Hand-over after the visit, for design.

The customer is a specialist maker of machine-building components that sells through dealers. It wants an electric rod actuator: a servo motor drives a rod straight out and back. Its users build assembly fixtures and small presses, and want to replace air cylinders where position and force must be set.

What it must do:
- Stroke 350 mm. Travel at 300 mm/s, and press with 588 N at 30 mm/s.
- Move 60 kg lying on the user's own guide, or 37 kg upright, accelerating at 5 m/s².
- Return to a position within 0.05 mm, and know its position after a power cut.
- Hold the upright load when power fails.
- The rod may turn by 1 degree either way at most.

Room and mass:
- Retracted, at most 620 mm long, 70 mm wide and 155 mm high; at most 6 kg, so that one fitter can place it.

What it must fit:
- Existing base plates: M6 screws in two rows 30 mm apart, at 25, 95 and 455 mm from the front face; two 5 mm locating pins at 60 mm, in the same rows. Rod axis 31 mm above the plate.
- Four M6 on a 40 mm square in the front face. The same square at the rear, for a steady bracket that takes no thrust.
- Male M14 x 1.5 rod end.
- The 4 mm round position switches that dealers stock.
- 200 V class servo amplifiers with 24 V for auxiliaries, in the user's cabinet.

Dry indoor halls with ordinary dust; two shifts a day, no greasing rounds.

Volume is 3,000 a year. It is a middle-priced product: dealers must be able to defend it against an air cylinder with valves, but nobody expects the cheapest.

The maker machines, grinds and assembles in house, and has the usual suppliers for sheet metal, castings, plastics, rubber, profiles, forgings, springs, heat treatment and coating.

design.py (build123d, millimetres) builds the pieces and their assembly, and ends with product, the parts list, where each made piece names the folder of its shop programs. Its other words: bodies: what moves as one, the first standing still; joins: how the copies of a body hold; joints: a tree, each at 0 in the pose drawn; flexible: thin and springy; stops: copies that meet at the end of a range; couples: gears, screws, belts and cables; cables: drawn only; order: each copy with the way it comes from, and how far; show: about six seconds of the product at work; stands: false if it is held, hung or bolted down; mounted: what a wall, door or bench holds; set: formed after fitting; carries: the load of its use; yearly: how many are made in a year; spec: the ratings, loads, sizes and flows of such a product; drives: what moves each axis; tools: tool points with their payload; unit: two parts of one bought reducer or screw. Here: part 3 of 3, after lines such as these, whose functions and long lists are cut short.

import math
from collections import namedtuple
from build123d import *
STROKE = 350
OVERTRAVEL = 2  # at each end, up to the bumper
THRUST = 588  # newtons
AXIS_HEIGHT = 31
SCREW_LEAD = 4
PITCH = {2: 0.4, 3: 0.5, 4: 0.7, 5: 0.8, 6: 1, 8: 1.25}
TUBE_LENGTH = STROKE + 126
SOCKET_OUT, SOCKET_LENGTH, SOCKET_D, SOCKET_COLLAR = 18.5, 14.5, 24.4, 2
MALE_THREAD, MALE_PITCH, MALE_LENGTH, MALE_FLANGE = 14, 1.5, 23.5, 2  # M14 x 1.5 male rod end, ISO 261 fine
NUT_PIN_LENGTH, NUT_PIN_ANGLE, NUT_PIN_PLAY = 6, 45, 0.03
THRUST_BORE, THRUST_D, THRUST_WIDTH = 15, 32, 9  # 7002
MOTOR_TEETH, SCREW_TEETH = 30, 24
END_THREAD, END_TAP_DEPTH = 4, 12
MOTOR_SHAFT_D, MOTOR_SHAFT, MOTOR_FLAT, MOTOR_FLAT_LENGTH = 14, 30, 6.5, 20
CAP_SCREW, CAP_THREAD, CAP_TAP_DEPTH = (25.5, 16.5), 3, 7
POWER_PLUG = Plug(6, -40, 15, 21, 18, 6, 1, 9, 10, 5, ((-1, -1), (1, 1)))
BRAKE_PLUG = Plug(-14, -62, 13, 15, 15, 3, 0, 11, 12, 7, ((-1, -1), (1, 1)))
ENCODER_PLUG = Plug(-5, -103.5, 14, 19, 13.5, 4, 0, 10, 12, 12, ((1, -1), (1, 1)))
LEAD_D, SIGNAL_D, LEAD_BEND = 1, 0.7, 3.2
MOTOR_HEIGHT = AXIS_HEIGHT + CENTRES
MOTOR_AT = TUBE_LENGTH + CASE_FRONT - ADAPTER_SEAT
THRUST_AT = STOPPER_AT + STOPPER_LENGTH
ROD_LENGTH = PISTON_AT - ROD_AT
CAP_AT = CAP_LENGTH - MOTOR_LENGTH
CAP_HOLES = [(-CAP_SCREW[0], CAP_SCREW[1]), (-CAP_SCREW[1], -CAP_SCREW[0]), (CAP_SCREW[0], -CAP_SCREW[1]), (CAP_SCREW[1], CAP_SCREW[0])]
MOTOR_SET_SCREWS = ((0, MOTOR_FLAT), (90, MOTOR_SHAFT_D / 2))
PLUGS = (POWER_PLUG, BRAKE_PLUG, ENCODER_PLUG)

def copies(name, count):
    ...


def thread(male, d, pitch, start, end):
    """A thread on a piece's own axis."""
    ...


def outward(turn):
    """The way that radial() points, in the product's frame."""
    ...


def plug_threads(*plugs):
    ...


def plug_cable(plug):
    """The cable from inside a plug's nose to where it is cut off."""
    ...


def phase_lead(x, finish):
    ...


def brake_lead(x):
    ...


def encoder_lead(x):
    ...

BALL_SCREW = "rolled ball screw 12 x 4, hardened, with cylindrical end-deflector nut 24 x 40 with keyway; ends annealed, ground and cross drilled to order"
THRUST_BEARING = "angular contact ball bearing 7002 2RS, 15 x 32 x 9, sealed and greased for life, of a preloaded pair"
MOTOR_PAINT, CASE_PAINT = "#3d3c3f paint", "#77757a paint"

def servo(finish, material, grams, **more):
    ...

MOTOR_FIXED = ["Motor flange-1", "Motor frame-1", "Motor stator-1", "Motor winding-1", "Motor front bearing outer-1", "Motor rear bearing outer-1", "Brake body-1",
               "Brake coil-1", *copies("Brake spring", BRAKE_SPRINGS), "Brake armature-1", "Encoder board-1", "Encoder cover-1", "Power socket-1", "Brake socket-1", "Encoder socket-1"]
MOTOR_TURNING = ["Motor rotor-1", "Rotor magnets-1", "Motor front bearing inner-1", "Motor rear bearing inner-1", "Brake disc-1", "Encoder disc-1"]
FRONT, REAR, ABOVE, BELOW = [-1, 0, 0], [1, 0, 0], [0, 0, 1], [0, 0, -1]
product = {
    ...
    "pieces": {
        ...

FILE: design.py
        "Ball nut": {"bought": BALL_SCREW, "finish": "steel", "material": "alloy steel", "grams": 84},
        "Ball return": {"bought": BALL_SCREW, "finish": "#d9772b plastic", "material": "acetal (POM)", "grams": 2},
        "Thrust bearing outer": {"bought": THRUST_BEARING, "finish": "steel", "material": "bearing steel", "grams": 15},
        "Thrust bearing inner": {"bought": THRUST_BEARING, "finish": "steel", "material": "bearing steel", "grams": 15},
        "Tail bearing outer": {"bought": "ball bearing 688ZZ, 8 x 16 x 5", "finish": "steel", "material": "bearing steel", "grams": 2},
        "Tail bearing inner": {"bought": "ball bearing 688ZZ, 8 x 16 x 5", "finish": "steel", "material": "bearing steel", "grams": 2},
        "Belt": {"bought": "toothed belt HTD 198-3M-9: 3 mm pitch, 66 round teeth, 9 wide, glass cords", "finish": "black rubber", "material": "rubber CR", "grams": 4},
        "Motor flange": servo(MOTOR_PAINT, "aluminium", 70),
        "Motor frame": servo(MOTOR_PAINT, "aluminium", 380, threads=plug_threads(POWER_PLUG, BRAKE_PLUG) + [
            {"male": False, "d": CAP_THREAD, "pitch": PITCH[CAP_THREAD], "from": [x, y, CAP_AT], "to": [x, y, CAP_AT + CAP_TAP_DEPTH]} for x, y in CAP_HOLES]),
        "Motor stator": servo("steel", "electrical steel", 190),
        "Motor winding": servo("copper", "copper", 190),
        "Motor rotor": servo("steel", "steel", 185, threads=[thread(False, END_THREAD, PITCH[END_THREAD], MOTOR_SHAFT, MOTOR_SHAFT - END_TAP_DEPTH)]),
        "Rotor magnets": servo("nickel", "neodymium magnet", 32),
        "Motor front bearing outer": servo("steel", "bearing steel", 23),
        "Motor front bearing inner": servo("steel", "bearing steel", 22),
        "Motor rear bearing outer": servo("steel", "bearing steel", 5),
        "Motor rear bearing inner": servo("steel", "bearing steel", 5),
        "Brake body": servo("blackened steel", "steel", 150),
        "Brake coil": servo("copper", "copper", 65),
        "Brake spring": servo("steel", "spring steel", 0.2),
        "Brake armature": servo("zinc steel", "steel", 29),
        "Brake disc": servo("#7a5c3c plastic", "friction lining", 8),
        "Encoder disc": servo("chrome", "glass", 4),
        "Encoder board": servo("green plastic", "FR4", 10),
        "Encoder cover": servo("#3d3c3f plastic", "PBT-GF30", 40, threads=plug_threads(ENCODER_PLUG)),
        "Power socket": servo("black plastic", "PBT-GF30", 1),
        "Brake socket": servo("black plastic", "PBT-GF30", 1),
        "Encoder socket": servo("black plastic", "PBT-GF30", 1),
        "Power plug": {"bought": "servo power cable with keyed angle plug, 4 x 0.75 mm2, 250 V 6 A", "finish": "#303032 plastic", "material": "PBT-GF30", "grams": 12},
        "Brake plug": {"bought": "servo brake cable with keyed angle plug, 2 x 0.5 mm2, 24 V 2 A", "finish": "#303032 plastic", "material": "PBT-GF30", "grams": 8},
        "Encoder plug": {"bought": "shielded encoder cable with keyed angle plug, 3 pairs, 5 V", "finish": "#303032 plastic", "material": "PBT-GF30", "grams": 10},
        "Cover screw": {"bought": "ISO7045 M3x10"},
        "Plug screw": {"bought": "ISO7045 M2x8"},
        "Nut pin": {"bought": "parallel pin DIN 7 4 x 6", "finish": "stainless steel", "material": "stainless steel", "grams": 0.6},
        "Cross pin": {"bought": "slotted spring pin ISO 8752 4 x 18", "finish": "blackened steel", "material": "spring steel", "grams": 1.1},
        "Dowel": {"bought": "ISO2338 3x8"},
        "Screw pulley set screw": {"bought": "ISO4026 M4x5"},
        "Motor pulley set screw": {"bought": "ISO4026 M4x5"},
        "Case bolt": {"bought": "ISO4762 M6x25", "finish": "zinc steel"},
        "Plate screw": {"bought": "ISO4762 M4x12", "finish": "zinc steel"},
        "Motor screw": {"bought": "ISO4762 M5x16", "finish": "zinc steel"},
        "Adapter screw": {"bought": "ISO7045 M4x12"},
        "End screw": {"bought": "ISO7045 M4x12"},
        "Adapter washer": {"bought": "ISO7089 M4"},
    },
    "bodies": {
        "frame": ["Body tube-1"],
        "rod": ["Rod-1", "Socket-1", "Male adapter-1", "Rod nut-1", "Piston-1", *copies("Rotation stopper", 2), "Magnet-1", "Nut pin-1", "Nut retainer-1",
                "Ball nut-1", *copies("Ball return", 2)],
        "screw": ["Ball screw-1", "Wear ring holder-1", "Wear ring-1", "Connecting shaft-1", "Cross pin-1", *copies("Thrust bearing inner", 2), "Tail bearing inner-1",
                  "Lock nut-1", "Screw pulley-1", "Screw pulley set screw-1"],
        "rotor": [*MOTOR_TURNING, "Motor pulley-1", "Pulley flange-1", "End flange-1", "End screw-1", *copies("Motor pulley set screw", 2)],
    },
    # Thread locker is on the socket, male adapter, piston, nut retainer, bearing stopper and every screw that the shop fits
    # The rod nut stays loose on its thread until it is tightened against the user's fitting.
    "joins": [
        ["Bush-1", "Rod cover-1", "press"], ["Bumper-1", "Rod cover-1", "snap"], ["Bumper-2", "Bearing housing-1", "snap"], ["Rod seal-1", "Rod cover-1", "snap"],
        ["Retaining ring-1", "Body tube-1", "snap"], ["Magnet-1", "Piston-1", "glue"], *[[shoe, "Piston-1", "press"] for shoe in copies("Rotation stopper", 2)],
        *[[cap, "Ball nut-1", "press"] for cap in copies("Ball return", 2)],  # the nut comes with them fitted
        ["Wear ring holder-1", "Ball screw-1", "press"], ["Wear ring-1", "Wear ring holder-1", "snap"],
        ["Connecting shaft-1", "Ball screw-1", "glue"], ["Cross pin-1", "Connecting shaft-1", "press"], ["Cross pin-1", "Ball screw-1", "press"],
        *[[ring, "Connecting shaft-1", "press"] for ring in copies("Thrust bearing inner", 2)], ["Tail bearing inner-1", "Connecting shaft-1", "press"],
        ["Pulley flange-1", "Motor pulley-1", "stake"], *[[dowel, "Belt case-1", "press"] for dowel in copies("Dowel", 2)],
    ],
    "joints": [
        {"name": "stroke", "type": "slide", "on": "frame", "moves": "rod", "at": [0, 0, AXIS_HEIGHT], "axis": FRONT, "range": [-OVERTRAVEL, STROKE + OVERTRAVEL]},
        {"name": "screw", "type": "hinge", "on": "frame", "moves": "screw", "at": [THRUST_AT + THRUST_WIDTH, 0, AXIS_HEIGHT], "axis": REAR},
        {"name": "motor", "type": "hinge", "on": "frame", "moves": "rotor", "at": [MOTOR_AT, 0, MOTOR_HEIGHT], "axis": REAR},
    ],
    "stops": [{"joint": "stroke", "at": -OVERTRAVEL, "between": ["Piston-1", "Bumper-2"]}, {"joint": "stroke", "at": STROKE + OVERTRAVEL, "between": ["Piston-1", "Bumper-1"]}],
    "couples": [
        {"follows": "screw", "drive": "stroke", "ratio": 360 / SCREW_LEAD, "between": ["Ball screw-1", "Ball nut-1"], "unit": True},
        {"follows": "motor", "drive": "screw", "between": ["Motor pulley-1", "Screw pulley-1"], "belt": "Belt-1", "ratio": SCREW_TEETH / MOTOR_TEETH},
    ],
    # 5 mm a motor turn: 0.64 N m rated and 1.9 N m peak give 588 N and 1740 N at 73 % efficiency; 3600 rpm give 300 mm/s.
    # Holding 37 kg upright takes 0.4 N m, and lifting it at 5 m/s2 takes 0.9 N m.
    "drives": [{"joint": "stroke", "by": ["Motor stator-1", "Motor rotor-1"], "rated": THRUST, "peak": 1740, "speed": 300, "brake": True}],
    # The payload is 60 kg lying on an outer guide, or 37 kg with the rod upright; the rod doesn't carry it sideways
    "tools": [{"on": "Male adapter-1", "at": [-SOCKET_OUT - MALE_LENGTH, 0, AXIS_HEIGHT], "payload_kg": 60}],
    # All three rails come from the cabinet of the servo amplifier. The cables are 5 m long, and drawn only to just behind their plugs
    # Motor: three phases, 200 V class, 1.4 A rated and 4.3 A peak, behind the cabinet's breaker; power cable 4 x 0.75 mm2, power socket, leads to the winding.
    # The fourth core earths the motor's frame at the power socket, and its lead is not drawn
    # Brake: 24 V DC, 0.33 A, from the amplifier's brake relay with a varistor across it; brake cable 2 x 0.5 mm2, brake socket, leads to the coil.
    # Encoder: 5 V, 0.1 A, 3.6 V battery and one serial pair, to the amplifier's encoder input; encoder cable, encoder socket, leads to the board.
    # The cabinet's stop button opens the amplifier's contactor and the 24 V rail, so the torque goes and the brake's springs close it.
    "cables": [
        *[plug_cable(plug) for plug in PLUGS],
        *[phase_lead(POWER_PLUG.x + 1.5 * LEAD_D * k, f"{colour} plastic") for k, colour in ((-1, "red"), (0, "white"), (1, "black"))],
        *[brake_lead(BRAKE_PLUG.x + 0.55 * LEAD_D * k) for k in (-1, 1)],
        *[encoder_lead(ENCODER_PLUG.x + 1.2 * SIGNAL_D * (k - 2)) for k in range(5)],
    ],
    # Lithium grease NLGI 2 goes on the ball track, the rod's bore, the tube's bore and keyways, the bush and the seal before each is shut in
    "order": [
        {"put": ["Body tube-1"]},
        {"group": "spindle", "steps": [
            {"put": ["Ball screw-1", "Ball nut-1", *copies("Ball return", 2)]},
            {"put": ["Connecting shaft-1"], "from": REAR, "travel": 25},  # a sliding fit: it is turned until the two cross holes meet
            {"put": ["Cross pin-1"], "from": ABOVE, "travel": 25},  # before the compound sets
            {"put": ["Piston-1"], "from": FRONT, "travel": TUBE_LENGTH},
            {"put": ["Nut pin-1"], "from": outward(NUT_PIN_ANGLE), "travel": 15},
            {"put": ["Nut retainer-1"], "from": REAR, "travel": 80},
            {"put": ["Magnet-1"], "from": BELOW, "travel": 25},
            {"put": ["Wear ring holder-1"], "from": FRONT, "travel": 15},
            {"put": ["Wear ring-1"], "from": FRONT, "travel": 15},
            {"put": ["Rod-1"], "from": FRONT, "travel": ROD_LENGTH},
            {"group": "housing", "steps": [
                {"put": ["Bearing housing-1"]},
                {"put": ["Thrust bearing outer-2", "Thrust bearing inner-2"], "from": FRONT, "travel": 40},
                {"put": ["Thrust bearing outer-1", "Thrust bearing inner-1"], "from": FRONT, "travel": 30},
                {"put": ["Bearing stopper-1"], "from": FRONT, "travel": 20},
                {"put": ["Bumper-2"], "from": FRONT, "travel": 10}]},
            {"put": ["@housing"], "from": REAR, "travel": 60},
            {"put": ["Lock nut-1"], "from": REAR, "travel": 35},
            {"put": ["Screw pulley-1"], "from": REAR, "travel": 25},
            {"put": ["Screw pulley set screw-1"], "from": ABOVE, "travel": 15},
            {"put": ["Rotation stopper-1"], "from": ABOVE, "travel": 25},
            {"put": ["Rotation stopper-2"], "from": BELOW, "travel": 25}]},
        {"put": ["@spindle"], "from": REAR, "travel": TUBE_LENGTH + 10},
        {"group": "front", "steps": [
            {"put": ["Rod cover-1"]},
            {"put": ["Bush-1"], "from": REAR, "travel": 20},
            {"put": ["Rod seal-1"], "from": FRONT, "travel": 15},
            {"put": ["Bumper-1"], "from": REAR, "travel": 10}]},
        {"put": ["@front"], "from": FRONT, "travel": 40},
        {"put": ["Retaining ring-1"], "from": FRONT, "travel": 15},
        {"put": ["Socket-1"], "from": FRONT, "travel": 15},
        {"put": ["Male adapter-1"], "from": FRONT, "travel": 15},
        {"put": ["Rod nut-1"], "from": FRONT, "travel": 20},
        {"put": ["Belt case-1"], "from": REAR, "travel": 40},
        {"put": copies("Case bolt", 4), "from": REAR, "travel": 45},
        {"put": copies("Dowel", 2), "from": REAR, "travel": 10},
        {"group": "motor", "steps": [
            {"put": MOTOR_FIXED + MOTOR_TURNING},
            {"put": copies("Cover screw", 4), "from": FRONT, "travel": 30},  # the motor comes with these fitted
            {"group": "pulley", "steps": [
                {"put": ["Motor pulley-1"]},
                {"put": ["Pulley flange-1"], "from": FRONT, "travel": 15}]},
            {"put": ["@pulley"], "from": REAR, "travel": 25},
            *[{"put": [screw], "from": outward(turn), "travel": 15} for screw, (turn, _) in zip(copies("Motor pulley set screw", 2), MOTOR_SET_SCREWS)],
            {"put": ["Motor adapter-1"], "from": REAR, "travel": 40},
            {"put": copies("Motor screw", 2), "from": FRONT, "travel": 130}]},
        {"put": ["@motor"], "from": FRONT, "travel": 40},
        {"put": copies("Adapter washer", 4), "from": REAR, "travel": 25},
        {"put": copies("Adapter screw", 4), "from": REAR, "travel": 35},
        {"put": ["Belt-1"], "from": REAR, "travel": 25},  # with the motor slid down it has 3 of slack; then it is tensioned and the four screws are tightened
        {"put": ["End flange-1"], "from": REAR, "travel": 10},
        {"put": ["End screw-1"], "from": REAR, "travel": 20},
        {"put": ["Tail bearing outer-1", "Tail bearing inner-1"], "from": REAR, "travel": 15},
        {"put": ["Rear plate-1"], "from": REAR, "travel": 20},
        {"put": copies("Plate screw", 4), "from": REAR, "travel": 20},
        {"put": ["Power plug-1", "Brake plug-1", "Encoder plug-1"], "from": ABOVE, "travel": 20},
        {"put": copies("Plug screw", 6), "from": ABOVE, "travel": 25},
        {"put": ["Breather-1"], "from": BELOW, "travel": 15},
    ],
    "show": [{"move": {"stroke": 320}, "seconds": 1.7}, {"move": {"stroke": STROKE}, "seconds": 1, "steady": True}, {"move": {"stroke": STROKE}, "seconds": 0.4},
             {"move": {"stroke": 150}, "seconds": 1.1}, {"move": {"stroke": 230}, "seconds": 0.6}, {"move": {"stroke": 0}, "seconds": 1.3}],
    "stands": False,
    "mounted": ["Body tube-1"],
    "carries": [{"on": ["Male adapter-1"], "newtons": THRUST, "way": REAR}],
    "spec": {"grams": 5100, "size": [552, 60, 137], "mates": [["Male adapter-1", "M14x1.5"], ["Body tube-1", "holes 40"], ["Rear plate-1", "holes 40"]],
             "loads": [{"joint": "stroke", "newtons": THRUST}]},
}
